Households that cook on gas or induction want a whistling kettle for the stovetop. It should boil enough water for eight large mugs at once, call from the next room when the water boils, and pour with one hand. Many buyers are older, so it must be light and must not pull at the wrist. They fill it at the tap and wash it inside by hand. Between uses it stands on the hob or in a cupboard, in view, so its outside should be bright and easy to wipe.

It works in boiling water, scale and steam, sometimes with gas flames around its foot. Users hold the handle and lift the lid with bare fingers. The lid must stay on while pouring. We expect to sell 200,000 a year.

| Need | Target or limit |
|---|---|
| Water boiled at once | at least 2.25 L |
| Heat into the water | up to 2 kW, with no water driven from the spout at that fill |
| Whistle | heard in the next room, from a 1 L fill upward |
| Hobs | gas and induction, cooking zones 145 to 180 mm across |
| Empty mass | at most 1.0 kg |
| Space, in every position of use | 290 mm long, 240 mm wide, 270 mm high |
| Opening for filling and washing | at least 90 mm across |
| Lift on the handle | 100 N without lasting bend |
| Handle | its grip keeps 15 mm or more from the hot wall; if it moves, it stays where it is put |
| Pull to remove the lid | 5 to 25 N |
| Food contact | Regulation (EC) 1935/2004 |

The designer's answer:

**What the brief asks of the kettle**

I rate the kettle at 2.5 L and give it about 3 L to the brim. Filled to the brim it weighs about 3.8 kg, or 37 N. I size the handle for 120 N, about three times that.

At 2 kW the water gives 2000 / 2257 = 0.89 g of steam a second, about 1.5 L/s. All of it should pass the whistle. The pressure that this takes also pushes water up the spout, so whistle and spout must be sized together.

**Decisions**

1. **The handle is a folding bail over the lid.** A fixed handle at the back would carry 3.3 kg about 130 mm from the kettle's axis, a moment of some 4 N·m on the wrist. It would also add about 60 mm to a 260 mm kettle and break the 290 mm limit. A fixed bail would stand over the mouth when the user fills it. The folding bail lifts above the water's weight and swings clear.

2. **The bail's pivots lie in line with the spout.** With pivots at the sides, the kettle would swing under the hand as it is tipped. Here the bail folds sideways and is rigid in the direction of pouring.

3. **The whistle is in the lid, and the spout starts low.** A whistle on the spout needs a high spout that steam can reach, and a trigger to open it before pouring. Twelve 5 mm strainer holes lie behind the spout's root, with their top edge 53 mm above the hob. From about 1.45 L upward, water covers them and seals the spout. They total 236 mm², against 161 mm² in the spout's 14.3 mm tip bore, so they don't choke the stream.

4. **The whistle has four jets of 6.5 mm.** Steam passes the holes of a cup, crosses 8 mm, and passes matching holes in the lid. The jets total 133 mm². At 2 kW one plate drops about 97 Pa and the cover's outlet about 56 Pa. Counting both plates gives 250 Pa, which lifts the water in the spout by 27 mm. The lip stands an estimated 37 mm above a 2.5 L fill, 33 mm once the water has expanded. With only 70 mm² of holes, one plate and the outlet alone would lift the water by 43 mm, and it would spill.

5. **Body and base are two steels.** The base must be magnetic for induction, so it is 430Ti. The body is 304, which draws deeply. Both are 0.6 mm. A sandwich base with 3 mm of aluminium and a 0.5 mm steel cap would add about 255 g to the 800 g kettle and break the 1.0 kg limit. The base stands on a ring 165 mm across, which suits both ends of the range of zones. Its centre is 0.8 mm hollow, and two beads take up the hot face's growth.

6. **The body is drawn with its foot open.** Its wall never narrows toward the foot, so it leaves the die. The 104 mm mouth is a well drawn into the top, with its floor cut off. The base laps 5 mm over the body, and the weld is 20 mm above the hob. The fill mark is a tab welded behind the well. It hangs below the mouth, with its tip at the 2.5 L level, 37 mm below the lip, since the shoulder hides a line on the wall from above.

7. **The spout is two pressed halves.** It tapers from 44 to 15.5 mm. Bulging a tube to that shape would stretch it to 2.8 times its girth, which 304 can't take. Halves that part on the plane of symmetry have no undercut.

8. **A loose flap closes the spout.** It shuts by its own weight, and tipping and the stream open it, so no trigger is needed. It stops at 61.5°, before its weight passes over the pin, so it falls shut again.

9. **Bail strength and friction.** The strap is 15 x 1.5 mm. At 120 N each end carries about 60 N. The strap bows up to 16 mm outside its pivots, so the vertical pull alone gives 60 x 16 / 5.6 = 171 MPa. An off-centre pull adds to that. Annealed 304 yields near 210 MPa, so I use half-hard 301 strip. A wave washer under each pivot rivet's head presses with 50 N. With friction of 0.3 on two faces at about 4 mm, the two pivots hold about 240 N·mm, against the bail's own moment of an estimated 95 N·mm. With the loosest squeeze and wet pivots, washers of 40 N would hold only 95 x sin 58° = 81 N·mm. Those of 50 N hold at least 81 x 50 / 40 = 101, against a pull of 95 x sin 55° = 78 at the stop. The rivet's shoulder bottoms on the ear and so sets the squeeze.

10. **The bail lands on stops.** Wings on the brackets stop the strap at 55°, and their tops slope to meet its edge. At 88° the grip would overhang the wall by 14 mm, and loose pivots would let the bail sink. At 55° the grip stands nearer the tap, but it clears the lid and is about 49 mm from the wall.

11. **The lid grips metal on metal.** Two pips on its closed skirt reach 0.25 mm beyond the mouth's radius and spring the skirt oval. Steam at 250 Pa on the mouth lifts with 2.1 N, against an estimated pull of 13 N, so no gasket is needed.

12. **Hands touch phenolic.** Grip and knob are black phenolic, which stands the heat and insulates. It is brittle, so it is held by screws, not snaps.

**Making 200,000 a year**

- Body, base, lid, cup and cover: blanked, drawn and trimmed, and all but the base pierced. Corners are rounded for the draw, and most holes come after it.
- Spout halves and flap: pressed and trimmed. The flap's two ear holes are pierced in line.
- Lug: notched, bent and curled in a progressive die.
- Fill mark, 0.6 mm 304: blanked, curved, and tumbled so that its edges don't cut the hand that washes.
- Brackets, 1.5 mm 304: foot, wings and ear are formed in one die.
- Strap: pierced and blanked, then cranked and rolled to a few true arcs.
- Grip halves and knob: compression-moulded, with draft. The knob is pressed round its insert.
- Bought: flap pin (DIN 660, 1.6 x 12), four 3.5 mm bracket rivets, two shoulder rivets, two wave washers, two 3 x 12 thread-cutting screws, M4 x 35 screw, lock washer, two 8 mm sleeves and the M4 insert.

**Assembly**

1. Weld the spout halves together, and weld the lug to their back.
2. Spot-weld the fill mark to the well, through the open foot. Weld the spout over the strainer holes. Push on the base and weld it. Grind, polish and passivate.
3. Rivet the brackets to the shoulder. The rivets swell and seal their holes.
4. Pin the flap, and pinch the pin's tail from the sides so that the ears aren't squeezed.
5. Screw the grip halves round the strap, then rivet the strap to the ears, with a wave washer under each rivet's head.
6. Stack lock washer, cup, sleeve, lid, sleeve and cover on the M4 screw, and tighten it into the knob. It engages 6.4 mm of thread.
7. Leak-test the kettle, press in the lid and blow the whistle.

**Check against the brief**

| Target | Verdict |
|---|---|
| 200,000 a year | not shown: press, weld and moulding work suit it, but the cycle times, above all of welding and polishing, have to be worked out |
| 2.25 L | met: rated 2.5 L, about 3 L to the brim |
| No spill at 2 kW | met by the sums: 27 mm rise against 33 mm at 2.5 L |
| Whistle from 1 L | missed below 1.45 L until the flap is heavier; to be tested above that |
| Hobs | met: magnetic base, 165 mm ring |
| 1.0 kg | met: 800 g |
| Space | met: 260 mm long, 195 mm wide with the bail up or folded, 243 mm high with it up |
| 90 mm opening | met: 104 mm |
| 100 N lift | to be tested; sized for 120 N |
| Handle stays put | met by the sums: at least 101 N·mm of hold against 78 at the stop |
| Grip 15 mm from the wall | met: about 49 mm when folded |
| Lid pull 5 to 25 N | to be tested; estimated 13 N, and 6 to 20 N over the tolerances |
| Lid stays on while pouring | not shown: the pips may grip with only 6 N, against 2.1 N from steam, the lid's weight and the water that leans on it; that sum is due for the steepest pour, then a test |
| Food contact | to be tested |

**Weak spots**

- Below 1.45 L the spout isn't sealed. Steam lifts the flap and part of it escapes there, so the whistle is quieter. Its loudness and pitch can't be settled by sums at any fill. The flap must be heavier, to stay shut at 250 Pa; its weight has to be worked out so that the stream still opens it. That pressure equals 27 mm of water above the lip, so a full kettle's first pour must be tested for a gush.
- A kettle filled to the brim spits. That can scald: the fill mark shows where to stop but can't prevent it, so a test must show where the spit lands, and lip or flap must be reshaped if it can reach a hand.
- On gas the bail should stand upright. Left folded, it can burn the hand: the grip's edge, which on the upright bail is 107 mm above the pivots and 13 mm to the side, then reaches 107 x sin 55° + 13 x cos 55° = 95 mm, only about 2 mm inside the wall, so its heat must be tested.
- The whistle's steam leaves round the knob's foot, about 80 mm below the upright grip, and can scald the fingers on either. Its path must be tested at 2 kW, and the cover's notches moved if it reaches them.
- The lid's pull is mostly more than the empty kettle weighs, so the other hand must steady it.

The model that follows doesn't have the heavier flap yet: that, the sums still due and the tests hold up its release.

design.py (build123d, millimetres) builds the pieces and their assembly, and ends with product, the parts list, where each made piece names the folder of its shop programs. Its other words: bodies: what moves as one, the first standing still; joins: how the copies of a body hold; joints: a tree, each at 0 in the pose drawn; after: joints that move first; holds_by: the pair that keeps a setting, or hand, or load; loose: taken away before the rest moves; flexible: thin and springy; stops: copies that meet at the end of a range; order: each copy with the way it comes from, and how far; show: about six seconds of the product at work; set: formed after fitting; comes_out: pulls right out; bends: pressed aside as the other moves; carries: the load of its use; yearly: how many are made in a year; spec: the ratings, loads, sizes and flows of such a product.

FILE: design.py
"""Stovetop whistling kettle, 3 L to the brim and 2.5 L at the boil: drawn stainless body, gooseneck spout with flap, folding bail, whistle in the lid."""
import math
from functools import cache

from build123d import *


# Sheet profiles are courses: rows of circles (x, y, radius) joined by their tangents.
# A course turns left round a positive radius and right round a negative one; its ends have radius 0.

# Body and base
WALL = 0.6
BODY_R, HEEL_R = 97.5, 15
HOB_R, HOB_HOLLOW = BODY_R - HEEL_R, 0.8  # the kettle stands on its heel, and the hob face is slightly concave
RINGS, RING_R, RING_H = [(28, HOB_HOLLOW), (56, 0.5)], 4, 1  # two beads (radius, level) take up the hot face's growth
LAP_R, SEAM_Z = BODY_R - WALL, 20  # the bell is pushed into the base's rim down to the heel, and welded there, clear of the hob
BLEND = [(BODY_R, SEAM_Z - 3), (BODY_R - 0.45, SEAM_Z)]  # the welded rim is ground into the bell's slope
SHOULDER_R, SHOULDER_Z = 100, 45  # the shoulder is part of a ball
SEAT_Z = 126
MOUTH_R, THROAT = 52, 9  # the mouth is drawn inward
BASE = [(0, HOB_HOLLOW, 0),
        *[row for r, z in RINGS for row in ((r - RING_R, z + RING_R, RING_R), (r, z + RING_H - RING_R, -RING_R), (r + RING_R, z + RING_R, RING_R))],
        (HOB_R, HEEL_R, HEEL_R), (BODY_R, SEAM_Z, 0)]
BODY = [(LAP_R, HEEL_R, 0), (LAP_R - 10, SEAM_Z + 1, 10), (180.5, 66, -90), (38.7, 77.5, 49.5), (0, SHOULDER_Z, SHOULDER_R),
        (57.7, SEAT_Z - 3, 3), (MOUTH_R + 2.5, SEAT_Z - 2.5, 2.5), (MOUTH_R, SEAT_Z - THROAT, 0)]
FILL_Z, MARK_W, MARK_LAP = 96.5, 8, 5  # a tab hangs from the throat's outside; water at its tip is a fill of 2.5 L
STRAINER_D, STRAINER_PITCH = 5, 6.5
STRAINER_Z, STRAINER_ROWS = 39, (3, 4, 5)  # the holes lie low behind the spout, so that 1.5 L of water shuts it to the steam

# Spout, two welded halves: round sections (x, z, diameter, rise of the centre line), from the root to past the tip
SPOUT = [(-93.5, 56, 44, 8), (-103, 60, 41.5, 25), (-111, 67, 38, 43), (-117, 75.5, 32.5, 57), (-122, 85.5, 27, 67),
         (-126, 97, 22.5, 70), (-130.5, 109.5, 19, 67), (-136.5, 121.5, 16.5, 57), (-143.5, 130.5, 15.5, 48), (-154, 141, 15.5, 43)]
BEAD_W, BEAD_H, SOCKET = 1.8, 0.4, 12  # ring round the root, and the straight that meets the wall

# Flap and lug, about the pin
THIN = 0.5  # sheet of flap and whistle cover
PIN_X, PIN_Z = -133, 133
PIN_D, PIN_L, PIN_HEAD, PIN_HEAD_H = 1.6, 12, 2.8, 1  # round head rivet DIN 660
PIN_HOLE, PIN_PLAY = PIN_D + 0.2, 0.5  # the pin stays loose, across and endwise
PINCH_W, PINCH_T = 2.8, 0.7  # its tail is pinched flat from the sides, so that no force runs along it or into the ears
FLAP_TILT, FLAP_OPEN = 5, 61.5  # the stop is short of dead centre, so the flap always falls shut
FLAP_X, FLAP_L, FLAP_W, FLAP_H, FLAP_EDGE = -15.5, 28, 22, 4.8, 1.5
HOOD_R, HOOD_W, HOOD_L, EAR_R = 2.5, 9, 10, 2.1  # the flap's tail covers the knuckle; its sides are the ears
FLAP_RIM, TAIL = 0.4, 1.1  # rim above the pin; the tail reaches below it, and lands squarely on the lug when the flap is open
LIP = [(-35, 2.6), (-14, 2.55), (-1, 1.7)]  # the spout's lip, seen from the side, follows the dome that lies on it
LUG_T, LUG_W, LUG_L, LUG_RISE = 0.8, 7, 9, 53  # a hinge leaf that lies on a flat land in the spout's back
LUG_H, LUG_KNEE = 2.3, 3.5  # the leaf rises to its curl, so that the ears clear the spout
LAND_L, LAND_RAMP = LUG_L + 0.5, 20  # the land runs out past the leaf's toe at so many degrees
CURL_R = PIN_HOLE / 2 + LUG_T
LUG = [(LUG_L, -LUG_H, 0), (LUG_KNEE, CURL_R - LUG_H, -CURL_R), (0, 0, -CURL_R), (CURL_R, -0.05, 0)]

# Brackets and bail
BRACKET_T, STRAP_T, STRAP_W = 1.5, 1.5, 15
WASHER_D, WASHER_BORE, WASHER_T = 8, 4.3, 0.35  # one wave, under the rivet's head
WASHER_FREE, WASHER_GAP = 0.91, 0.6  # squeezed so, each gives about 50 N, and the bail turns at about 240 N mm
PIVOT_Z, PIVOT_D, PIVOT_L = 132, 4, STRAP_T + WASHER_GAP  # the rivet's shoulder bottoms on the ear, and so sets the washer's squeeze
PIVOT_HEAD, PIVOT_HEAD_H = 7.5, 1.2
PIVOT_TAIL, PIVOT_BORE, PIVOT_ROLL = 3, 2, 5  # its hollow tail is rolled over inside the ear
PIVOT_HOLE, TAIL_HOLE = PIVOT_D + 0.2, PIVOT_TAIL + 0.1
EAR_X, EAR_W, EAR_BEND = 66, 15, 1.5  # inner face of the ear
WING_W, WING_OUT, WING_BEND, WING_PLAY = 24, 2, 2, 0.05  # beside the pivot the ear's sides step outward, and the folded strap lands on their sloping tops
FOOT_RISE, FOOT_L, FOOT_W = 44, 17, 39  # oval foot, so many degrees up the shoulder
PILOT_D, PILOT_RISE = 2, 46  # small hole in the foot, below the ear
TRIM_RISE = 24  # the bracket is formed and trimmed from this direction, midway between foot and ear
RIVET_D, RIVET_SPREAD = 3.5, 8
RIVET_HOLE, RIVET_GRIP = RIVET_D + 0.1, round(BRACKET_T + WALL, 1)
RIVET_BITE = 0.02  # the heads bed into the curved sheets; the shanks swell and seal the holes, but are drawn at their own size
STRAP_X = EAR_X + BRACKET_T  # inner face of the strap's ends
STRAP_END = PIVOT_Z - STRAP_W / 2
ARCH_X, ARCH_Z, ARCH_R = -9, 116.5, 117  # underside of the strap within the grip
CRANK_R = 5 * STRAP_T  # outside of the bends above the pivots
STRAP = [(STRAP_X, STRAP_END, 0), (STRAP_X + CRANK_R, 139.5, -CRANK_R), (31.5, 178, 50), (62.5, 182.1, 20), (ARCH_X, ARCH_Z, ARCH_R),
         (-37.5, 181.6, 46), (-STRAP_X - CRANK_R, 139.5, -CRANK_R), (-STRAP_X, STRAP_END, 0)]
BAIL_FOLD = 55  # the strap lies on the wings; the grip clears the lid and doesn't overhang the hot wall

# Grip, about the arch's centre: evenly spaced sections from front to back
GRIP_LEAN, GRIP_SPAN = 12.5, 68  # degrees round the arch
GRIP_SIDE, GRIP_CORNER = 5.5, 5
GRIP_TOP = [(25, 6.5), (25.5, 9.2), (26, 9.6), (26, 9.7), (26, 9.9), (26, 10.2), (26, 10.5), (26, 10.6), (25.5, 10.4), (25, 10), (24, 9.1), (23, 6.3)]  # width, height
GRIP_BELLY = [(22.5, 5), (23, 5.8), (23, 3.5), (23, 5), (23, 7.5), (23, 9.5), (23, 11.5), (23, 12), (22.5, 10.5), (22, 6), (21.5, 5.5), (20, 4.5)]  # width, depth
RECESS_LEAN, RECESS_L, RECESS_R, RECESS_AXIS = 9, 60, 5, 103.5  # long hollow under the belly
GRIP_NIP = 0.2  # the halves stay so far apart, and clamp the strap between them
SCREW_X, SCREW_Z = 56.5, 98.3  # seats of two screws in the belly's end bosses; they cut their threads in the solid of the top
SCREW_D, SCREW_L, SCREW_HEAD, SCREW_HEAD_H = 3, 12, 5.3, 2
SCREW_PILOT, SCREW_HOLE, SCREW_BORE = 2.6, 3.3, 5.8
SLOT_L, SLOT_W = 4.8, SCREW_HOLE  # the screws cross the strap aslant
SCREW_SEATS = [(side * SCREW_X, 0, SCREW_Z) for side in (-1, 1)]
SLOT_ANGLES = [side * math.degrees(math.asin(SCREW_X / (ARCH_R + STRAP_T / 2))) for side in (-1, 1)]

# Lid, about the middle of its seat
LID_R, LID_H, LID_DOME = 58.5, 17, 105
LID_T = 0.4
SKIRT_R, SKIRT, LEAD_IN = MOUTH_R - 0.2, 14, 1.5  # a closed skirt, which tapers to find the mouth
LID = [(SKIRT_R - LEAD_IN, -SKIRT, 0), (SKIRT_R - 10, -3.5, 10), (SKIRT_R + 1.5, -1.5, -1.5), (LID_R - 1, 1, 1),
       (0, -85.7, LID_DOME), (21.7, LID_H - 3, 3), (0, LID_H, 0)]
PIPS, PIP_R, PIP_Z = 2, 4, -THROAT - 0.3  # the pips click just past the throat's edge
PIP_BITE = 0.25  # drawn unloaded, and struck to a gauge: two pips spring the skirt oval by so much, which is more than pips and throat stray together

# Whistle: four jets cross the cup, pass the lid and leave by the cover's notches
JETS, JET_D, JET_R = 4, 6.5, 11  # 133 mm2: a boil of 2 kW lifts the water in the spout by 16 to 27 mm, and the lip is 37 above a fill of 2.5 L
JET_PLACES = PolarLocations(JET_R, JETS, 180 / JETS).locations
SLEEVE_D, SLEEVE_BORE, SLEEVE_L = 10, 4.3, 8  # a spacer on each side of the lid: the knob's screw clamps the whole stack solid
CUP_R, CUP_T = 18, 0.8
CUP_H = SLEEVE_L + CUP_T
TAB_W, TAB_H = 4, 1.2  # two tabs of the cup stand in slots of the lid and keep the jets in line
KEY_L, KEY_W, KEY_CORNER, KEY_R = TAB_W + 0.5, CUP_T + 0.6, 0.25, CUP_R - CUP_T / 2 - 0.05
CUP = [(0, 0, 0), (CUP_R - 2.5, 2.5, 2.5), (CUP_R, CUP_H + TAB_H, 0)]
COVER_R, COVER_GAP = 20, 0.5  # steam also leaves by the gap under its feet
COVER_H = SLEEVE_L + THIN - COVER_GAP
COVER = [(COVER_R, 0, 0), (COVER_R - 1.5, 1.8, 1.5), (21.5, 27.5, -24), (6, COVER_H - 1.5, 1.5), (0, COVER_H, 0)]
NOTCH_W, NOTCH_H = 16, 1.7

# Knob, about its foot
KNOB_D, KNOB_NECK, KNOB_SIDE, KNOB_H = 29.5, 13.5, 29, 32.5
KNOB_FLANK, KNOB_EDGE = 75, 1.5  # radii
KNOB_SCREW, KNOB_SCREW_L, KNOB_SCREW_HEAD, KNOB_SCREW_HEAD_H, KNOB_HOLE = 4, 35, 8, 3.1, 4.5  # ISO 7045 M4 x 35
INSERT_D, INSERT_L, INSERT_Z = 6, 10, 10  # the insert lies deep in the thick head, out of the steam
CORE_D = 6  # the pin that carries it cores the neck
LOCK_D, LOCK_BORE, LOCK_T = 7.6, 4.1, 0.9  # spring lock washer DIN 127 B M4

LUG_PLACE = Pos(PIN_X, 0, PIN_Z) * Rot(Y=LUG_RISE)
FLAP_PLACE = Pos(PIN_X, 0, PIN_Z) * Rot(Y=-FLAP_TILT)
GRIP_PLACE = Pos(ARCH_X, 0, ARCH_Z) * Rot(Y=GRIP_LEAN)
ALONG_X, ALONG_Y = (0, 90, 0), (90, 0, 0)
UP, DOWN = (Align.CENTER, Align.CENTER, Align.MIN), (Align.CENTER, Align.CENTER, Align.MAX)


def tangents(rows, left=0):
    """The straights of a course, each as its two ends, moved to the left."""
    straights = []
    for (x0, y0, r0), (x1, y1, r1) in zip(rows, rows[1:]):
        way = math.atan2(y1 - y0, x1 - x0) - math.asin((r1 - r0) / math.hypot(x1 - x0, y1 - y0))
        right = Vector(math.sin(way), -math.cos(way))
        straights.append((Vector(x0, y0) + right * (r0 - left), Vector(x1, y1) + right * (r1 - left)))
    return straights


def course(rows, left=0):
    straights = tangents(rows, left)
    with BuildLine() as line:
        for a, b in straights:
            Line(a, b)
        for (a, b), (c, d), (x, y, r) in zip(straights, straights[1:], rows[1:]):
            outward = ((b - a).normalized() - (d - c).normalized()).normalized()
            ThreePointArc(b, Vector(x, y) + outward * abs(r - left), c)
    return line.line


def strip(rows, left):
    """Section of a sheet of that thickness along a course."""
    near, far = tangents(rows), tangents(rows, left)
    with BuildSketch() as section:
        with BuildLine():
            add([course(rows), course(rows, left)])
            Line(near[0][0], far[0][0])
            Line(near[-1][1], far[-1][1])
        make_face()
    return section.sketch


def filled(rows, level, left=0):
    """The solid of revolution between a course and a level."""
    straights = tangents(rows, left)
    first, last = straights[0][0], straights[-1][1]
    with BuildPart() as solid:
        with BuildSketch(Plane.XZ):
            with BuildLine():
                add(course(rows, left))
                Polyline(last, (last.X, level), (first.X, level), first)
            make_face()
        revolve(axis=Axis.Z)
    return solid.part


def spun(rows, wall):
    """A round shell; the course is its outer face."""
    with BuildPart() as shell:
        with BuildSketch(Plane.YZ):
            add(strip(rows, wall))
        revolve(axis=Axis.Z)
    return shell.part


def on_shoulder(turn=0, height=0):
    """A place on the shoulder beside the middle of a bracket's foot: z outward, x down the slope."""
    return Pos(Z=SHOULDER_Z) * Rot(Y=90 - FOOT_RISE) * Rot(X=turn) * Pos(Z=SHOULDER_R + height)


def rivet_places(sides=(0, 180), height=0):
    return [Rot(Z=side) * on_shoulder(turn, height) for side in sides for turn in (-RIVET_SPREAD, RIVET_SPREAD)]


def strainer_holes():
    """(y, z) of the holes, in staggered rows."""
    rise = STRAINER_PITCH * math.sin(math.radians(60))
    return [((k - (count - 1) / 2) * STRAINER_PITCH, STRAINER_Z + row * rise) for row, count in enumerate(STRAINER_ROWS) for k in range(count)]


def make_body():
    with BuildPart() as body:
        add(spun(BODY, WALL))
        with BuildSketch(Plane.YZ):
            with Locations(strainer_holes()):
                Circle(STRAINER_D / 2)
        extrude(amount=-BODY_R, mode=Mode.SUBTRACT)
        with Locations(rivet_places()):
            Cylinder(RIVET_HOLE / 2, 4 * WALL, mode=Mode.SUBTRACT)
    return body.part


def make_fill_mark():
    """In its place at the back of the mouth, curved to the throat's outside."""
    with BuildPart() as mark:
        with BuildSketch(Plane.YZ):
            with Locations((0, FILL_Z)):
                RectangleRounded(MARK_W, SEAT_Z - THROAT + MARK_LAP - FILL_Z, 2, align=(Align.CENTER, Align.MIN))
        extrude(amount=BODY_R)
        Cylinder(MOUTH_R + 2 * WALL, SEAT_Z, rotation=(0, 0, 180), align=UP, mode=Mode.INTERSECT)
        Cylinder(MOUTH_R + WALL, SEAT_Z, rotation=(0, 0, 180), align=UP, mode=Mode.SUBTRACT)
    return mark.part


def make_base():
    with BuildPart() as base:
        add(spun(BASE, WALL))
        with BuildSketch(Plane.YZ):
            Polygon(BLEND[0], (BODY_R, SEAM_Z), BLEND[1], align=None)
        revolve(axis=Axis.Z, mode=Mode.SUBTRACT)
    return base.part


def across_spout(x, z, _, rise):
    return Plane((x, 0, z), x_dir=(0, -1, 0), z_dir=Vector(-1, 0, 0).rotate(Axis.Y, rise))


@cache
def spout_form(inset=0):
    """The untrimmed spout as a solid."""
    root, r = across_spout(*SPOUT[0]), SPOUT[0][2] / 2 - inset
    with BuildPart() as form:
        for row in SPOUT:
            with BuildSketch(across_spout(*row)):
                Circle(row[2] / 2 - inset)
        loft()
        with BuildSketch(Plane(root.origin, x_dir=root.x_dir, z_dir=root.y_dir)):
            with BuildLine():
                Polyline((r, 0), (0, 0), (0, SOCKET), (r, SOCKET), (r, BEAD_W))
                ThreePointArc((r, BEAD_W), (r + BEAD_H, BEAD_W / 2), (r, 0))
            make_face()
        revolve(axis=Axis(root.origin, root.z_dir))
        with BuildSketch(Plane(LUG_PLACE * Plane.XZ.location)):  # land for the lug
            toe = Vector(LAND_L + inset * math.tan(math.radians(LAND_RAMP / 2)), -LUG_H - inset)
            out = toe + Vector(LUG_L, 0).rotate(Axis.Z, LAND_RAMP)
            Polygon((-LUG_L, toe.Y), toe, out, (-LUG_L, out.Y), align=None)
        extrude(amount=LUG_W, both=True, mode=Mode.SUBTRACT)
    return form.part


@cache
def make_spout_left():
    """The half on the +y side, trimmed from the side to meet the body's wall and the flap's underside."""
    root, r = across_spout(*SPOUT[0]), SPOUT[0][2] / 2 - WALL
    wall = filled([*BODY[:-2], (0, SEAT_Z, 0)], 0)
    bore = [root.from_local_coords(Vector(0, r).rotate(Axis.Z, angle)) for angle in (0, 45, 70, 90, 110, 135, 180)]
    saddle = [wall.find_intersection_points(Axis(point, -root.z_dir))[0][0] for point in bore]
    saddle = [Vector(point.X, point.Z) for point in saddle]
    with BuildPart() as half:
        add(spout_form())
        add(spout_form(WALL), mode=Mode.SUBTRACT)
        split(bisect_by=Plane.XZ, keep=Keep.BOTTOM)
        with BuildSketch(Plane.XZ):
            with BuildLine():
                edge = Spline(saddle)
                first, last = edge @ 0 - (edge % 0) * 3, edge @ 1 + (edge % 1) * 3
                Polyline(edge @ 0, first, first + (2 * SOCKET, 0), last + (2 * SOCKET, 0), last, edge @ 1)
            make_face()
        extrude(amount=BODY_R, both=True, mode=Mode.SUBTRACT)
        with BuildSketch(Plane(FLAP_PLACE * Plane.XZ.location)):
            with BuildLine():
                ThreePointArc(LIP)
                Polyline(LIP[0], (LIP[0][0], FLAP_L), (LIP[-1][0], FLAP_L), LIP[-1])
            make_face()
        extrude(amount=FLAP_W, both=True, mode=Mode.SUBTRACT)
    return half.part


def make_spout_right():
    return make_spout_left().mirror(Plane.XZ)


def flap_dome(inset=0):
    a, b = FLAP_L / 2 - inset, FLAP_W / 2 - inset
    crown, edge = (0, FLAP_H - inset), (a, FLAP_EDGE - inset / 2)
    with BuildPart() as dome:
        with BuildSketch(Plane.XZ) as profile:
            with BuildLine():
                Polyline(crown, (0, -2 * HOOD_R), (a, -2 * HOOD_R), edge)
                TangentArc(crown, edge, tangent=(1, 0))
            make_face()
            fillet(profile.vertices().sort_by_distance(edge)[0], FLAP_EDGE - inset)
        revolve(axis=Axis.Z)
        scale(by=(1, b / a, 1), about=(0, 0, 0))
    return Pos(X=FLAP_X) * dome.part


def flap_form(inset=0):
    """The untrimmed flap as a solid: the dome and the hood over the knuckle."""
    r = HOOD_R - inset
    with BuildPart() as form:
        with BuildSketch(Plane.XZ):
            with BuildLine():
                Polyline((0, r), (-HOOD_L, r), (-HOOD_L, -2 * HOOD_R), (r, -2 * HOOD_R), (r, 0))
                RadiusArc((0, r), (r, 0), r)
            make_face()
        extrude(amount=HOOD_W / 2 - inset, both=True)
        rims = form.edges().filter_by(Axis.Y, reverse=True).filter_by(lambda e: e.center().X > 1 - HOOD_L and e.center().Z > 1 - 2 * HOOD_R)
        fillet(rims, 2.5 * THIN - inset)
        add(flap_dome(inset))
    return form.part


def make_flap():
    with BuildPart() as flap:
        add(flap_form())
        add(flap_form(THIN), mode=Mode.SUBTRACT)
        with BuildPart(mode=Mode.INTERSECT):
            with Locations((FLAP_X, 0, FLAP_RIM)):
                Box(2 * FLAP_L, FLAP_L, FLAP_H, align=UP)
            Cylinder(EAR_R, FLAP_W, rotation=ALONG_Y)
            with Locations((HOOD_R, 0, -TAIL)):
                Box(HOOD_R, FLAP_W, HOOD_R, align=UP)
        with Locations((0, 0, -TAIL)):
            Box(2 * HOOD_R, LUG_W + 0.6, HOOD_R, align=DOWN, mode=Mode.SUBTRACT)
        Cylinder(PIN_HOLE / 2, FLAP_W, rotation=ALONG_Y, mode=Mode.SUBTRACT)
    return flap.part


def make_lug():
    with BuildPart() as lug:
        with BuildSketch(Plane.XZ):
            add(strip(LUG, -LUG_T))
        extrude(amount=LUG_W / 2, both=True)
    return lug.part


@cache
def bracket_form(out=0):
    """All that lies behind the bracket's inner face, or a face so far outward: the shoulder's ball, and a wall for ear and wings."""
    inner = WING_BEND + BRACKET_T
    side = [(EAR_X + inner, EAR_W / 2 + 0.1, -inner), (EAR_X + WING_OUT - BRACKET_T, WING_W / 2, BRACKET_T), (EAR_X + WING_OUT, FOOT_W, 0)]
    plan = [(x, -y, r) for x, y, r in reversed(side)] + side
    with BuildPart() as form:
        with BuildSketch(Plane.XY.offset(SHOULDER_Z)):
            with BuildLine():
                add(course(plan, -out))
                Polyline((EAR_X + WING_OUT + out, FOOT_W), (0, FOOT_W), (0, -FOOT_W), (EAR_X + WING_OUT + out, -FOOT_W))
            make_face()
        extrude(amount=1.2 * SHOULDER_R)
        with Locations((0, 0, SHOULDER_Z)):
            Sphere(SHOULDER_R + out, rotation=(0, 0, 180))
        with Locations((EAR_X, 0, SEAT_Z)):
            Box(2 * FOOT_W, 1.5 * FOOT_W, 2 * FOOT_W, mode=Mode.INTERSECT)
        ball = form.faces().filter_by(GeomType.SPHERE)[0]
        fillet(ball.edges().filter_by(lambda e: e.center().X < EAR_X + 2 * WING_OUT), EAR_BEND + BRACKET_T - out)
    return form.part

def bracket_outline():
    """Oval foot, wings and round-topped ear as the trimming punch sees them, about the shoulder's centre; y is up."""
    foot = Vector(SHOULDER_R + BRACKET_T / 2, 0).rotate(Axis.Z, FOOT_RISE - TRIM_RISE).Y
    fold, side = math.radians(BAIL_FOLD), WING_W / 2
    edge = [PIVOT_Z - WING_PLAY + (y * math.cos(fold) - STRAP_W / 2) / math.sin(fold) for y in (0, side)]  # heights of the folded strap's edge
    root, tip = [Vector(STRAP_X + STRAP_T, z - SHOULDER_Z).rotate(Axis.Z, -TRIM_RISE).Y for z in edge]
    pivot = Vector(EAR_X + BRACKET_T / 2, PIVOT_Z - SHOULDER_Z).rotate(Axis.Z, -TRIM_RISE).Y
    with BuildSketch() as outline:
        with Locations((0, foot)):
            Ellipse(FOOT_W / 2, FOOT_L / 2)
        Polygon((-side, foot), (side, foot), (side, tip), (0, root), (-side, tip), align=None)
        SlotCenterPoint((0, (foot + pivot) / 2), (0, pivot - 0.5), EAR_W)
        fillet(outline.vertices().filter_by(lambda v: abs(v.X) < side + 0.1 and root < v.Y < pivot - 1), 0.6)
        fillet(outline.vertices().filter_by(lambda v: abs(v.X) < EAR_W and foot < v.Y < root), 1)
    return outline.sketch


def bracket_holes():
    """(diameter, place) for the pivot, the pilot and the two rivets."""
    pilot = Pos(Z=SHOULDER_Z) * Rot(Y=90 - PILOT_RISE) * Pos(Z=SHOULDER_R)
    return [(TAIL_HOLE, Pos(EAR_X, 0, PIVOT_Z) * Rot(*ALONG_X)), (PILOT_D, pilot), *[(RIVET_HOLE, place) for place in rivet_places([0])]]


def make_bracket():
    """In its place on the +x side. The foot is dished to the shoulder."""
    with BuildPart() as bracket:
        with BuildSketch(Plane(Pos(Z=SHOULDER_Z) * Rot(Y=-TRIM_RISE) * Plane.YZ.location)):
            add(bracket_outline())
        extrude(amount=2 * SHOULDER_R)
        add(bracket_form(BRACKET_T), mode=Mode.INTERSECT)
        add(bracket_form(), mode=Mode.SUBTRACT)
        for d, place in bracket_holes():
            with Locations(place):
                Cylinder(d / 2, 4 * BRACKET_T, mode=Mode.SUBTRACT)
    return bracket.part


def make_strap():
    with BuildPart() as strap:
        with BuildSketch(Plane.XZ):
            add(strip(STRAP, -STRAP_T))
        extrude(amount=STRAP_W / 2, both=True)
        with BuildSketch(Plane.YZ.shift_origin((0, 0, PIVOT_Z))):
            Rectangle(2 * STRAP_W, STRAP_W, align=(Align.CENTER, Align.MAX))
            Circle(STRAP_W / 2, mode=Mode.SUBTRACT)
            Circle(PIVOT_HOLE / 2)
        extrude(amount=BODY_R, both=True, mode=Mode.SUBTRACT)
        with BuildSketch(*(GRIP_PLACE * Rot(Y=angle) * Pos(Z=ARCH_R) for angle in SLOT_ANGLES)):
            SlotOverall(SLOT_L, SLOT_W)
        extrude(amount=2 * STRAP_T, both=True, mode=Mode.SUBTRACT)
    return strap.part


def across_grip(k):
    """The plane of the grip's k-th section: x across, y away from the arch's centre."""
    return Plane(Rot(Y=GRIP_SPAN * (k / (len(GRIP_TOP) - 1) - 0.5)) * Plane.YZ.location)

def make_grip_top():
    edge = ARCH_R + GRIP_SIDE
    with BuildPart() as top:
        for k, (width, height) in enumerate(GRIP_TOP):
            w = width / 2
            with BuildSketch(across_grip(k)):
                with BuildLine():
                    Polyline((-w, edge), (0.6 - w, ARCH_R - 1), (w - 0.6, ARCH_R - 1), (w, edge))
                    ThreePointArc((w, edge), (0, ARCH_R + height), (-w, edge))
                make_face()
        loft()
        fillet(top.edges().sort_by(SortBy.LENGTH)[:4], GRIP_CORNER)
        Cylinder(ARCH_R + GRIP_NIP, 2 * STRAP_W, rotation=ALONG_Y, mode=Mode.SUBTRACT)
        Cylinder(ARCH_R + STRAP_T, STRAP_W + 0.4, rotation=ALONG_Y, mode=Mode.SUBTRACT)  # channel for the strap
        with Locations(SCREW_SEATS):
            Cone(SCREW_PILOT / 2 + 0.1, SCREW_PILOT / 2 - 0.05, SCREW_L + 0.6, align=UP, mode=Mode.SUBTRACT)
    return top.part


def make_grip_belly():
    with BuildPart() as belly:
        for k, (width, depth) in enumerate(GRIP_BELLY):
            w, top, low = width / 2, ARCH_R + 0.5, ARCH_R - depth
            with BuildSketch(across_grip(k)):
                with BuildLine():
                    Line((-w, top), (w, top))
                    Bezier((w, top), (w - 1, low - (top - low) / 3), (1 - w, low - (top - low) / 3), (-w, top))
                make_face()
        loft()
        Cylinder(ARCH_R, 2 * STRAP_W, rotation=ALONG_Y, mode=Mode.INTERSECT)
        hollow = Plane(Pos(Z=RECESS_AXIS) * Rot(Y=RECESS_LEAN))
        with BuildSketch(hollow):
            with BuildLine():
                ThreePointArc((-RECESS_L / 2, 0), (0, RECESS_R), (RECESS_L / 2, 0))
                Line((-RECESS_L / 2, 0), (RECESS_L / 2, 0))
            make_face()
        revolve(axis=Axis(hollow.origin, hollow.x_dir), mode=Mode.SUBTRACT)
        with Locations(SCREW_SEATS):
            Cone(SCREW_BORE / 2 + 0.2, SCREW_BORE / 2, SCREW_L, align=DOWN, mode=Mode.SUBTRACT)  # for the screw's head
            Cone(SCREW_HOLE / 2, SCREW_HOLE / 2 + 0.1, SCREW_L, align=UP, mode=Mode.SUBTRACT)
    return belly.part


def whistle_holes():
    """The screw's hole and the jets, alike in cup and lid."""
    with BuildSketch() as holes:
        Circle(KNOB_HOLE / 2)
        with Locations(JET_PLACES):
            Circle(JET_D / 2)
    return holes.sketch


def pierced_lid(rows):
    """A shell along that course, with the whistle's holes."""
    with BuildPart() as shell:
        add(spun(rows, LID_T))
        with BuildSketch():
            add(whistle_holes())
            with PolarLocations(KEY_R, 2):
                RectangleRounded(KEY_W, KEY_L, KEY_CORNER)
        extrude(amount=LID_H, mode=Mode.SUBTRACT)
    return shell.part


def make_lid():
    """The rim is rolled out of the skirt, the skirt is tapered, and the pips are pressed into it."""
    with BuildPart() as lid:
        with Locations((0, 0, PIP_Z)), PolarLocations(MOUTH_R + PIP_BITE - PIP_R, PIPS, 90) as pips:
            Sphere(PIP_R, rotation=ALONG_X)
        with BuildSketch(Plane.XZ):  # the room inside
            with BuildLine():
                add(course(LID, LID_T))
                edge = tangents(LID, LID_T)[0][0]
                Polyline(edge, (0, edge.Y), (0, LID_H - LID_T))
            make_face()
        revolve(axis=Axis.Z, mode=Mode.SUBTRACT)
        add(pierced_lid(LID))
        with Locations(pips.locations):
            Sphere(PIP_R - LID_T, rotation=ALONG_X, mode=Mode.SUBTRACT)
    return lid.part


def make_whistle_cup():
    with BuildPart() as cup:
        add(spun(CUP, CUP_T))
        extrude(whistle_holes(), amount=CUP_T, mode=Mode.SUBTRACT)
        with BuildSketch(Plane.XY.offset(CUP_H)):
            Rectangle(3 * CUP_R, 3 * CUP_R)
            Rectangle(3 * CUP_R, TAB_W, mode=Mode.SUBTRACT)
        extrude(amount=TAB_H, mode=Mode.SUBTRACT)
    return cup.part


def make_whistle_cover():
    with BuildPart() as cover:
        add(spun(COVER, THIN))
        Cylinder(KNOB_HOLE / 2, COVER_H, align=UP, mode=Mode.SUBTRACT)
        with PolarLocations(COVER_R, JETS):
            Box(NOTCH_W, NOTCH_W, NOTCH_H, align=UP, mode=Mode.SUBTRACT)
    return cover.part


def knob_form():
    with BuildPart() as form:
        with BuildSketch(Plane.XZ) as profile:
            with BuildLine():
                Polyline((0, KNOB_H), (0, 0), (KNOB_NECK / 2, 0))
                RadiusArc((KNOB_NECK / 2, 0), (KNOB_D / 2, KNOB_SIDE), -KNOB_FLANK)
                TangentArc((0, KNOB_H), (KNOB_D / 2, KNOB_SIDE), tangent=(1, 0))
            make_face()
            fillet(profile.vertices().sort_by(Axis.X)[-1], KNOB_EDGE)
        revolve(axis=Axis.Z)
    return form.part


def make_knob():
    with BuildPart() as knob:
        add(knob_form())
        with Locations((0, 0, INSERT_Z)):
            add(make_insert(), mode=Mode.SUBTRACT)
            Cylinder(KNOB_SCREW / 2, INSERT_L, align=UP, mode=Mode.SUBTRACT)
            Cone(CORE_D / 2, KNOB_HOLE / 2 + 0.25, INSERT_Z, align=DOWN, mode=Mode.SUBTRACT)
    return knob.part


def make_insert():
    """Its waist and its knurl anchor it in the knob; the knurl is drawn plain"""
    with BuildPart() as insert:
        Cylinder(INSERT_D / 2, INSERT_L, align=UP)
        with BuildSketch(Plane.XY.offset(INSERT_L / 2)):
            Circle(INSERT_D / 2)
            Circle(INSERT_D / 2 - 0.4, mode=Mode.SUBTRACT)
        extrude(amount=1, both=True, mode=Mode.SUBTRACT)
        Hole(KNOB_SCREW / 2)
    return insert.part


def make_rivet(d, grip):
    """Solid rivet as set, with a round head at each end."""
    r, head, high = d / 2, 0.875 * d, 0.6 * d
    with BuildPart() as rivet:
        with BuildSketch(Plane.XZ):
            with BuildLine():
                TangentArc((0, high), (head, 0), tangent=(1, 0))
                Polyline((head, 0), (r, 0), (r, -grip), (head, -grip))
                TangentArc((0, -grip - high), (head, -grip), tangent=(1, 0))
                Line((0, high), (0, -grip - high))
            make_face()
        revolve(axis=Axis.Z)
    return rivet.part


def make_flap_pin():
    """Headed pin with its tail pinched flat."""
    with BuildPart() as pin:
        with BuildSketch(Plane.XZ):
            with BuildLine():
                TangentArc((0, PIN_HEAD_H), (PIN_HEAD / 2, 0), tangent=(1, 0))
                Polyline((PIN_HEAD / 2, 0), (0, 0), (0, PIN_HEAD_H))
            make_face()
        revolve(axis=Axis.Z)
        Cylinder(PIN_D / 2, HOOD_W + PIN_PLAY, align=DOWN)
        with BuildSketch(Plane.XY.offset(-PIN_L)):
            RectangleRounded(PINCH_W, PINCH_T, 0.3)
        extrude(amount=PIN_L - HOOD_W - PIN_PLAY)
    return pin.part


def make_pivot_rivet():
    """Semi-tubular shoulder rivet as set: oval head, hollow tail rolled over."""
    r, head, tail, bore, grip = PIVOT_D / 2, PIVOT_HEAD / 2, PIVOT_TAIL / 2, PIVOT_BORE / 2, PIVOT_L + BRACKET_T
    with BuildPart() as rivet:
        with BuildSketch(Plane.XZ):
            with BuildLine():
                TangentArc((0, PIVOT_HEAD_H), (head, 0.3), tangent=(1, 0))
                Polyline((head, 0.3), (head, 0), (r, 0), (r, -PIVOT_L), (tail, -PIVOT_L), (tail, -grip), (PIVOT_ROLL / 2, -grip))
                SagittaArc((PIVOT_ROLL / 2, -grip), (bore, -grip), 0.6)
                Polyline((bore, -grip), (0, 0.6 - grip), (0, PIVOT_HEAD_H))
            make_face()
        revolve(axis=Axis.Z)
    return rivet.part


def make_wave_washer():
    """As squeezed: its rim presses on the strap, its crown on the rivet's head."""
    r = WASHER_D / 2
    with BuildPart() as washer:
        with BuildSketch(Plane.XZ):
            with BuildLine():
                ThreePointArc((-r, 0), (0, WASHER_GAP - WASHER_T), (r, 0))
                ThreePointArc((-r, WASHER_T), (0, WASHER_GAP), (r, WASHER_T))
                Line((-r, 0), (-r, WASHER_T))
                Line((r, 0), (r, WASHER_T))
            make_face()
        extrude(amount=r, both=True)
        Cylinder(r - 0.01, WASHER_D, mode=Mode.INTERSECT)
        Hole(WASHER_BORE / 2)
    return washer.part


def make_washer(d, bore, thickness):
    with BuildPart() as washer:
        Cylinder(d / 2, thickness, align=UP)
        Hole(bore / 2)
    return washer.part


def make_screw(d, length, head, high, tip):
    """Pan head screw with a cross recess; tip is the length of its point."""
    with BuildPart() as screw:
        Cylinder(head / 2, high, align=UP)
        fillet(screw.edges().sort_by(Axis.Z)[-1], high / 2)
        with Locations((0, 0, high)), PolarLocations(0, 2, angular_range=180):
            Box(head / 2, d / 5, high / 2, align=DOWN, mode=Mode.SUBTRACT)
        Cylinder(d / 2, length, align=DOWN)
        chamfer(screw.edges().sort_by(Axis.Z)[0], tip)
    return screw.part


if __name__ == "__main__":
    lid_top = SEAT_Z + LID_H
    cover_z, cup_z = lid_top + COVER_GAP, lid_top - LID_T - CUP_H
    ends = [Rot(Z=side) for side in (0, 180)]
    bracket, rivet, pivot, wave = make_bracket(), make_rivet(RIVET_D, RIVET_GRIP), make_pivot_rivet(), make_wave_washer()
    sleeve = make_washer(SLEEVE_D, SLEEVE_BORE, SLEEVE_L)
    grip_screw = make_screw(SCREW_D, SCREW_L, SCREW_HEAD, SCREW_HEAD_H, 0.4)
    knob_screw = make_screw(KNOB_SCREW, KNOB_SCREW_L, KNOB_SCREW_HEAD, KNOB_SCREW_HEAD_H, 0.4)
    assembly = Compound(children=[
        Location() * make_body(),  # Body-1
        Location() * make_fill_mark(),  # Fill mark-1
        Location() * make_base(),  # Base-1
        Location() * make_spout_left(),  # Spout left-1
        Location() * make_spout_right(),  # Spout right-1
        LUG_PLACE * make_lug(),  # Lug-1
        FLAP_PLACE * make_flap(),  # Flap-1
        Pos(PIN_X, -(HOOD_W + PIN_PLAY) / 2, PIN_Z) * Rot(*ALONG_Y) * make_flap_pin(),  # Flap pin-1
        *[end * bracket for end in ends],  # Bracket
        *[place * rivet for place in rivet_places(height=BRACKET_T - RIVET_BITE)],  # Bracket rivet
        *[end * Pos(STRAP_X + STRAP_T, 0, PIVOT_Z) * Rot(*ALONG_X) * wave for end in ends],  # Wave washer
        *[end * Pos(STRAP_X + PIVOT_L, 0, PIVOT_Z) * Rot(*ALONG_X) * pivot for end in ends],  # Pivot rivet
        Location() * make_strap(),  # Strap-1
        GRIP_PLACE * make_grip_top(),  # Grip top-1
        GRIP_PLACE * make_grip_belly(),  # Grip belly-1
        *[GRIP_PLACE * Pos(seat) * Rot(X=180) * grip_screw for seat in SCREW_SEATS],  # Grip screw
        Pos(Z=SEAT_Z) * make_lid(),  # Lid-1
        *[Pos(Z=z) * sleeve for z in (lid_top, cup_z + CUP_T)],  # Sleeve
        Pos(Z=cover_z) * make_whistle_cover(),  # Whistle cover-1
        Pos(Z=cup_z) * make_whistle_cup(),  # Whistle cup-1
        Pos(Z=cover_z + COVER_H) * make_knob(),  # Knob-1
        Pos(Z=cover_z + COVER_H + INSERT_Z) * make_insert(),  # Knob insert-1
        Pos(Z=cup_z - LOCK_T) * make_washer(LOCK_D, LOCK_BORE, LOCK_T),  # Knob washer-1
        Pos(Z=cup_z - LOCK_T) * Rot(X=180) * knob_screw,  # Knob screw-1
    ])

STEEL = {"material": "stainless steel 304", "finish": "polished stainless steel"}
PLAIN = {**STEEL, "finish": "stainless steel"}
SPRING = {**PLAIN, "material": "stainless spring steel 301"}
PHENOLIC = {"material": "bakelite", "finish": "black plastic"}
SHOULDER_OUT = [list(place.z_axis.direction) for place in rivet_places()]
GRIP_UP = GRIP_PLACE.z_axis.direction
product = {
    "name": "Stovetop whistling kettle",
    "yearly": 200000,
    "pieces": {
        "Body": {"folder": "body", **STEEL},
        "Fill mark": {"folder": "fill_mark", **PLAIN},
        "Base": {"folder": "base", **STEEL, "material": "stainless steel 430"},  # its weldable, titanium-stabilised kind (430Ti)
        "Spout left": {"folder": "spout_left", **STEEL},
        "Spout right": {"folder": "spout_right", **STEEL},
        "Lug": {"folder": "lug", **PLAIN},
        "Flap": {"folder": "flap", **STEEL},
        "Bracket": {"folder": "bracket", **STEEL},
        "Strap": {"folder": "strap", **STEEL, "material": SPRING["material"]},  # half-hard strip, not full spring temper
        "Grip top": {"folder": "grip_top", **PHENOLIC},
        "Grip belly": {"folder": "grip_belly", **PHENOLIC},
        "Lid": {"folder": "lid", **STEEL, "flexible": True},  # only its skirt springs, by two tenths at the pips
        "Whistle cover": {"folder": "whistle_cover", **STEEL},
        "Whistle cup": {"folder": "whistle_cup", **PLAIN},
        "Knob": {"folder": "knob", **PHENOLIC},
        "Flap pin": {"bought": f"round head rivet DIN 660 {PIN_D} x {PIN_L}, stainless", "grams": 0.2, "set": True, **STEEL},
        "Bracket rivet": {"bought": f"RIVET {RIVET_D}x{RIVET_GRIP}", **STEEL},
        "Pivot rivet": {"bought": f"semi-tubular shoulder rivet, oval head, shoulder {PIVOT_D} x {PIVOT_L}, tail {PIVOT_TAIL}, for sheet {BRACKET_T}, stainless",
                        "grams": 0.6, "set": True, **STEEL},
        "Wave washer": {"bought": f"wave spring washer, one wave, {WASHER_BORE} x {WASHER_D} x {WASHER_T}, {WASHER_FREE} high when free, 50 N at {WASHER_GAP}",
                        "grams": 0.1, "flexible": True, **SPRING},
        "Grip screw": {"bought": f"thread-cutting screw for thermosets {SCREW_D} x {SCREW_L}, pan head, fluted point, stainless", "grams": 0.7, **PLAIN,
                       "threads": [{"male": True, "d": SCREW_D, "pitch": -1, "from": [0, 0, 0], "to": [0, 0, -SCREW_L]}]},
        "Knob screw": {"bought": f"ISO7045 M{KNOB_SCREW}x{KNOB_SCREW_L}", **PLAIN},
        "Knob washer": {"bought": "spring lock washer M4, DIN 127 B, 4.1 x 7.6 x 0.9", "grams": 0.2, **SPRING},
        "Sleeve": {"bought": f"round spacer M{KNOB_SCREW} x {SLEEVE_L}, bore {SLEEVE_BORE}, outside {SLEEVE_D}, stainless", "grams": 4, **PLAIN},
        "Knob insert": {"bought": "knurled insert for moulding in, M4 x 10, stainless", "grams": 1.3, **PLAIN,
                        "threads": [{"male": False, "d": KNOB_SCREW, "pitch": 0.7, "from": [0, 0, 0], "to": [0, 0, INSERT_L]}]},
    },
    "bodies": {
        "kettle": ["Body-1"],
        "flap": ["Flap-1"],
        "bail": ["Strap-1", "Grip top-1", "Grip belly-1", "Grip screw-1", "Grip screw-2"],
        "lid": ["Lid-1", "Sleeve-1", "Sleeve-2", "Whistle cover-1", "Whistle cup-1", "Knob-1", "Knob insert-1", "Knob washer-1", "Knob screw-1"],
    },
    "joins": [
        # laser seams, ground and polished flush
        ["Base-1", "Body-1", "weld"], ["Spout left-1", "Spout right-1", "weld"],
        ["Spout left-1", "Body-1", "weld"], ["Spout right-1", "Body-1", "weld"],
        # laser welds along the leaf's sides and toe
        ["Lug-1", "Spout left-1", "weld"], ["Lug-1", "Spout right-1", "weld"],
        # two spot welds, with the broad electrode on the throat's face, which stays smooth for the lid
        ["Fill mark-1", "Body-1", "weld"],
        ["Knob-1", "Knob insert-1", "overmould"],
    ],
    "joints": [
        {"name": "flap", "type": "hinge", "on": "kettle", "moves": "flap", "at": [PIN_X, 0, PIN_Z], "axis": [0, 1, 0],
         "range": [0, FLAP_OPEN], "holds_by": "load"},  # the stream opens it, and its weight shuts it
        {"name": "bail", "type": "hinge", "on": "kettle", "moves": "bail", "at": [0, 0, PIVOT_Z], "axis": [1, 0, 0],
         "range": [-BAIL_FOLD, BAIL_FOLD], "holds_by": ["Wave washer-1", "Strap-1"]},
        {"name": "lid", "type": "slide", "on": "kettle", "moves": "lid", "at": [0, 0, SEAT_Z], "axis": [0, 0, 1],
         "range": [0, 60], "comes_out": True, "after": {"bail": -BAIL_FOLD}, "holds_by": ["Lid-1", "Body-1"],
         "loose": True},  # it sticks in the mouth by its pips, and is taken away by hand
    ],
    "bends": [["Lid-1", "Body-1"]],  # the skirt springs in as its pips pass the throat
    "stops": [
        {"joint": "flap", "at": 0, "between": ["Flap-1", "Spout left-1"]},
        {"joint": "flap", "at": FLAP_OPEN, "between": ["Flap-1", "Lug-1"]},
        *[{"joint": "bail", "at": side * BAIL_FOLD, "between": ["Strap-1", "Bracket-1"]} for side in (-1, 1)],
        {"joint": "lid", "at": 0, "between": ["Lid-1", "Body-1"]},
    ],

    "order": [
        {"put": ["Body-1"]},
        {"put": ["Fill mark-1"], "from": [0, 0, -1], "travel": 110},
        {"group": "spout", "steps": [
            {"put": ["Spout left-1"]},
            {"put": ["Spout right-1"], "from": [0, -1, 0], "travel": 30},
            {"put": ["Lug-1"], "from": [1, 0, 1], "travel": 15}]},
        {"put": ["@spout"], "from": [-1, 0, 0], "travel": 30},
        {"put": ["Base-1"], "from": [0, 0, -1], "travel": 30},
        {"put": ["Bracket-1", "Bracket-2"], "from": [0, 0, 1], "travel": 40},
        *[{"put": [f"Bracket rivet-{k}"], "from": way, "travel": 15} for k, way in enumerate(SHOULDER_OUT, 1)],
        {"put": ["Flap-1"], "from": [0, 0, 1], "travel": 15},
        {"put": ["Flap pin-1"], "from": [0, -1, 0], "travel": 20},
        {"group": "bail", "steps": [
            {"put": ["Strap-1"]},
            {"put": ["Grip top-1"], "from": list(GRIP_UP), "travel": 30},
            {"put": ["Grip belly-1"], "from": list(-GRIP_UP), "travel": 30},
            {"put": ["Grip screw-1", "Grip screw-2"], "from": list(-GRIP_UP), "travel": 20}]},
        {"put": ["@bail"], "from": [0, 0, 1], "travel": 30},
        *[step for k, side in ((1, 1), (2, -1)) for step in (
            {"group": f"pivot {k}", "steps": [{"put": [f"Pivot rivet-{k}"]}, {"put": [f"Wave washer-{k}"], "from": [-side, 0, 0], "travel": 10}]},
            {"put": [f"@pivot {k}"], "from": [side, 0, 0], "travel": 15})],
        {"group": "knob", "steps": [{"put": ["Knob insert-1"]}, {"put": ["Knob-1"], "from": [0, 0, 1], "travel": 25}]},
        {"group": "lid", "steps": [  # stacked on the screw, which stands in the driver
            {"put": ["Knob screw-1"]},
            *[{"put": [copy], "from": [0, 0, 1], "travel": 55}
              for copy in ("Knob washer-1", "Whistle cup-1", "Sleeve-2", "Lid-1", "Sleeve-1", "Whistle cover-1", "@knob")]]},
        {"put": ["@lid"], "path": [[0, 0, SKIRT + 2], [0, -160, 0]]},
    ],
    "show": [
        {"move": {"bail": -BAIL_FOLD}, "seconds": 1.2},
        {"move": {"lid": 50}, "seconds": 0.9},
        {"move": {"lid": 0}, "seconds": 0.9},
        {"move": {"bail": 0}, "seconds": 1.2},
        {"move": {"flap": FLAP_OPEN}, "seconds": 0.9},
        {"move": {"flap": 0}, "seconds": 0.9},
    ],
    "carries": [{"on": ["Base-1"], "newtons": 30}],  # 3 L of water
    "spec": {
        "size": [260, 2 * BODY_R, 245],
        "grams": 800,
        "loads": [{"on": "Grip belly-1", "newtons": 120, "way": [0, 0, 1], "at": [0, 0, ARCH_Z + ARCH_R - 10]}],  # three times the full kettle
        "flows": [
            {"of": "water", "bar": 0.01, "in": [0, 0, SEAT_Z - THROAT / 2], "out": [SPOUT[7][0], 0, SPOUT[7][1]], "open": {"flap": FLAP_OPEN}, "bore": 4},
        ],
    },
}
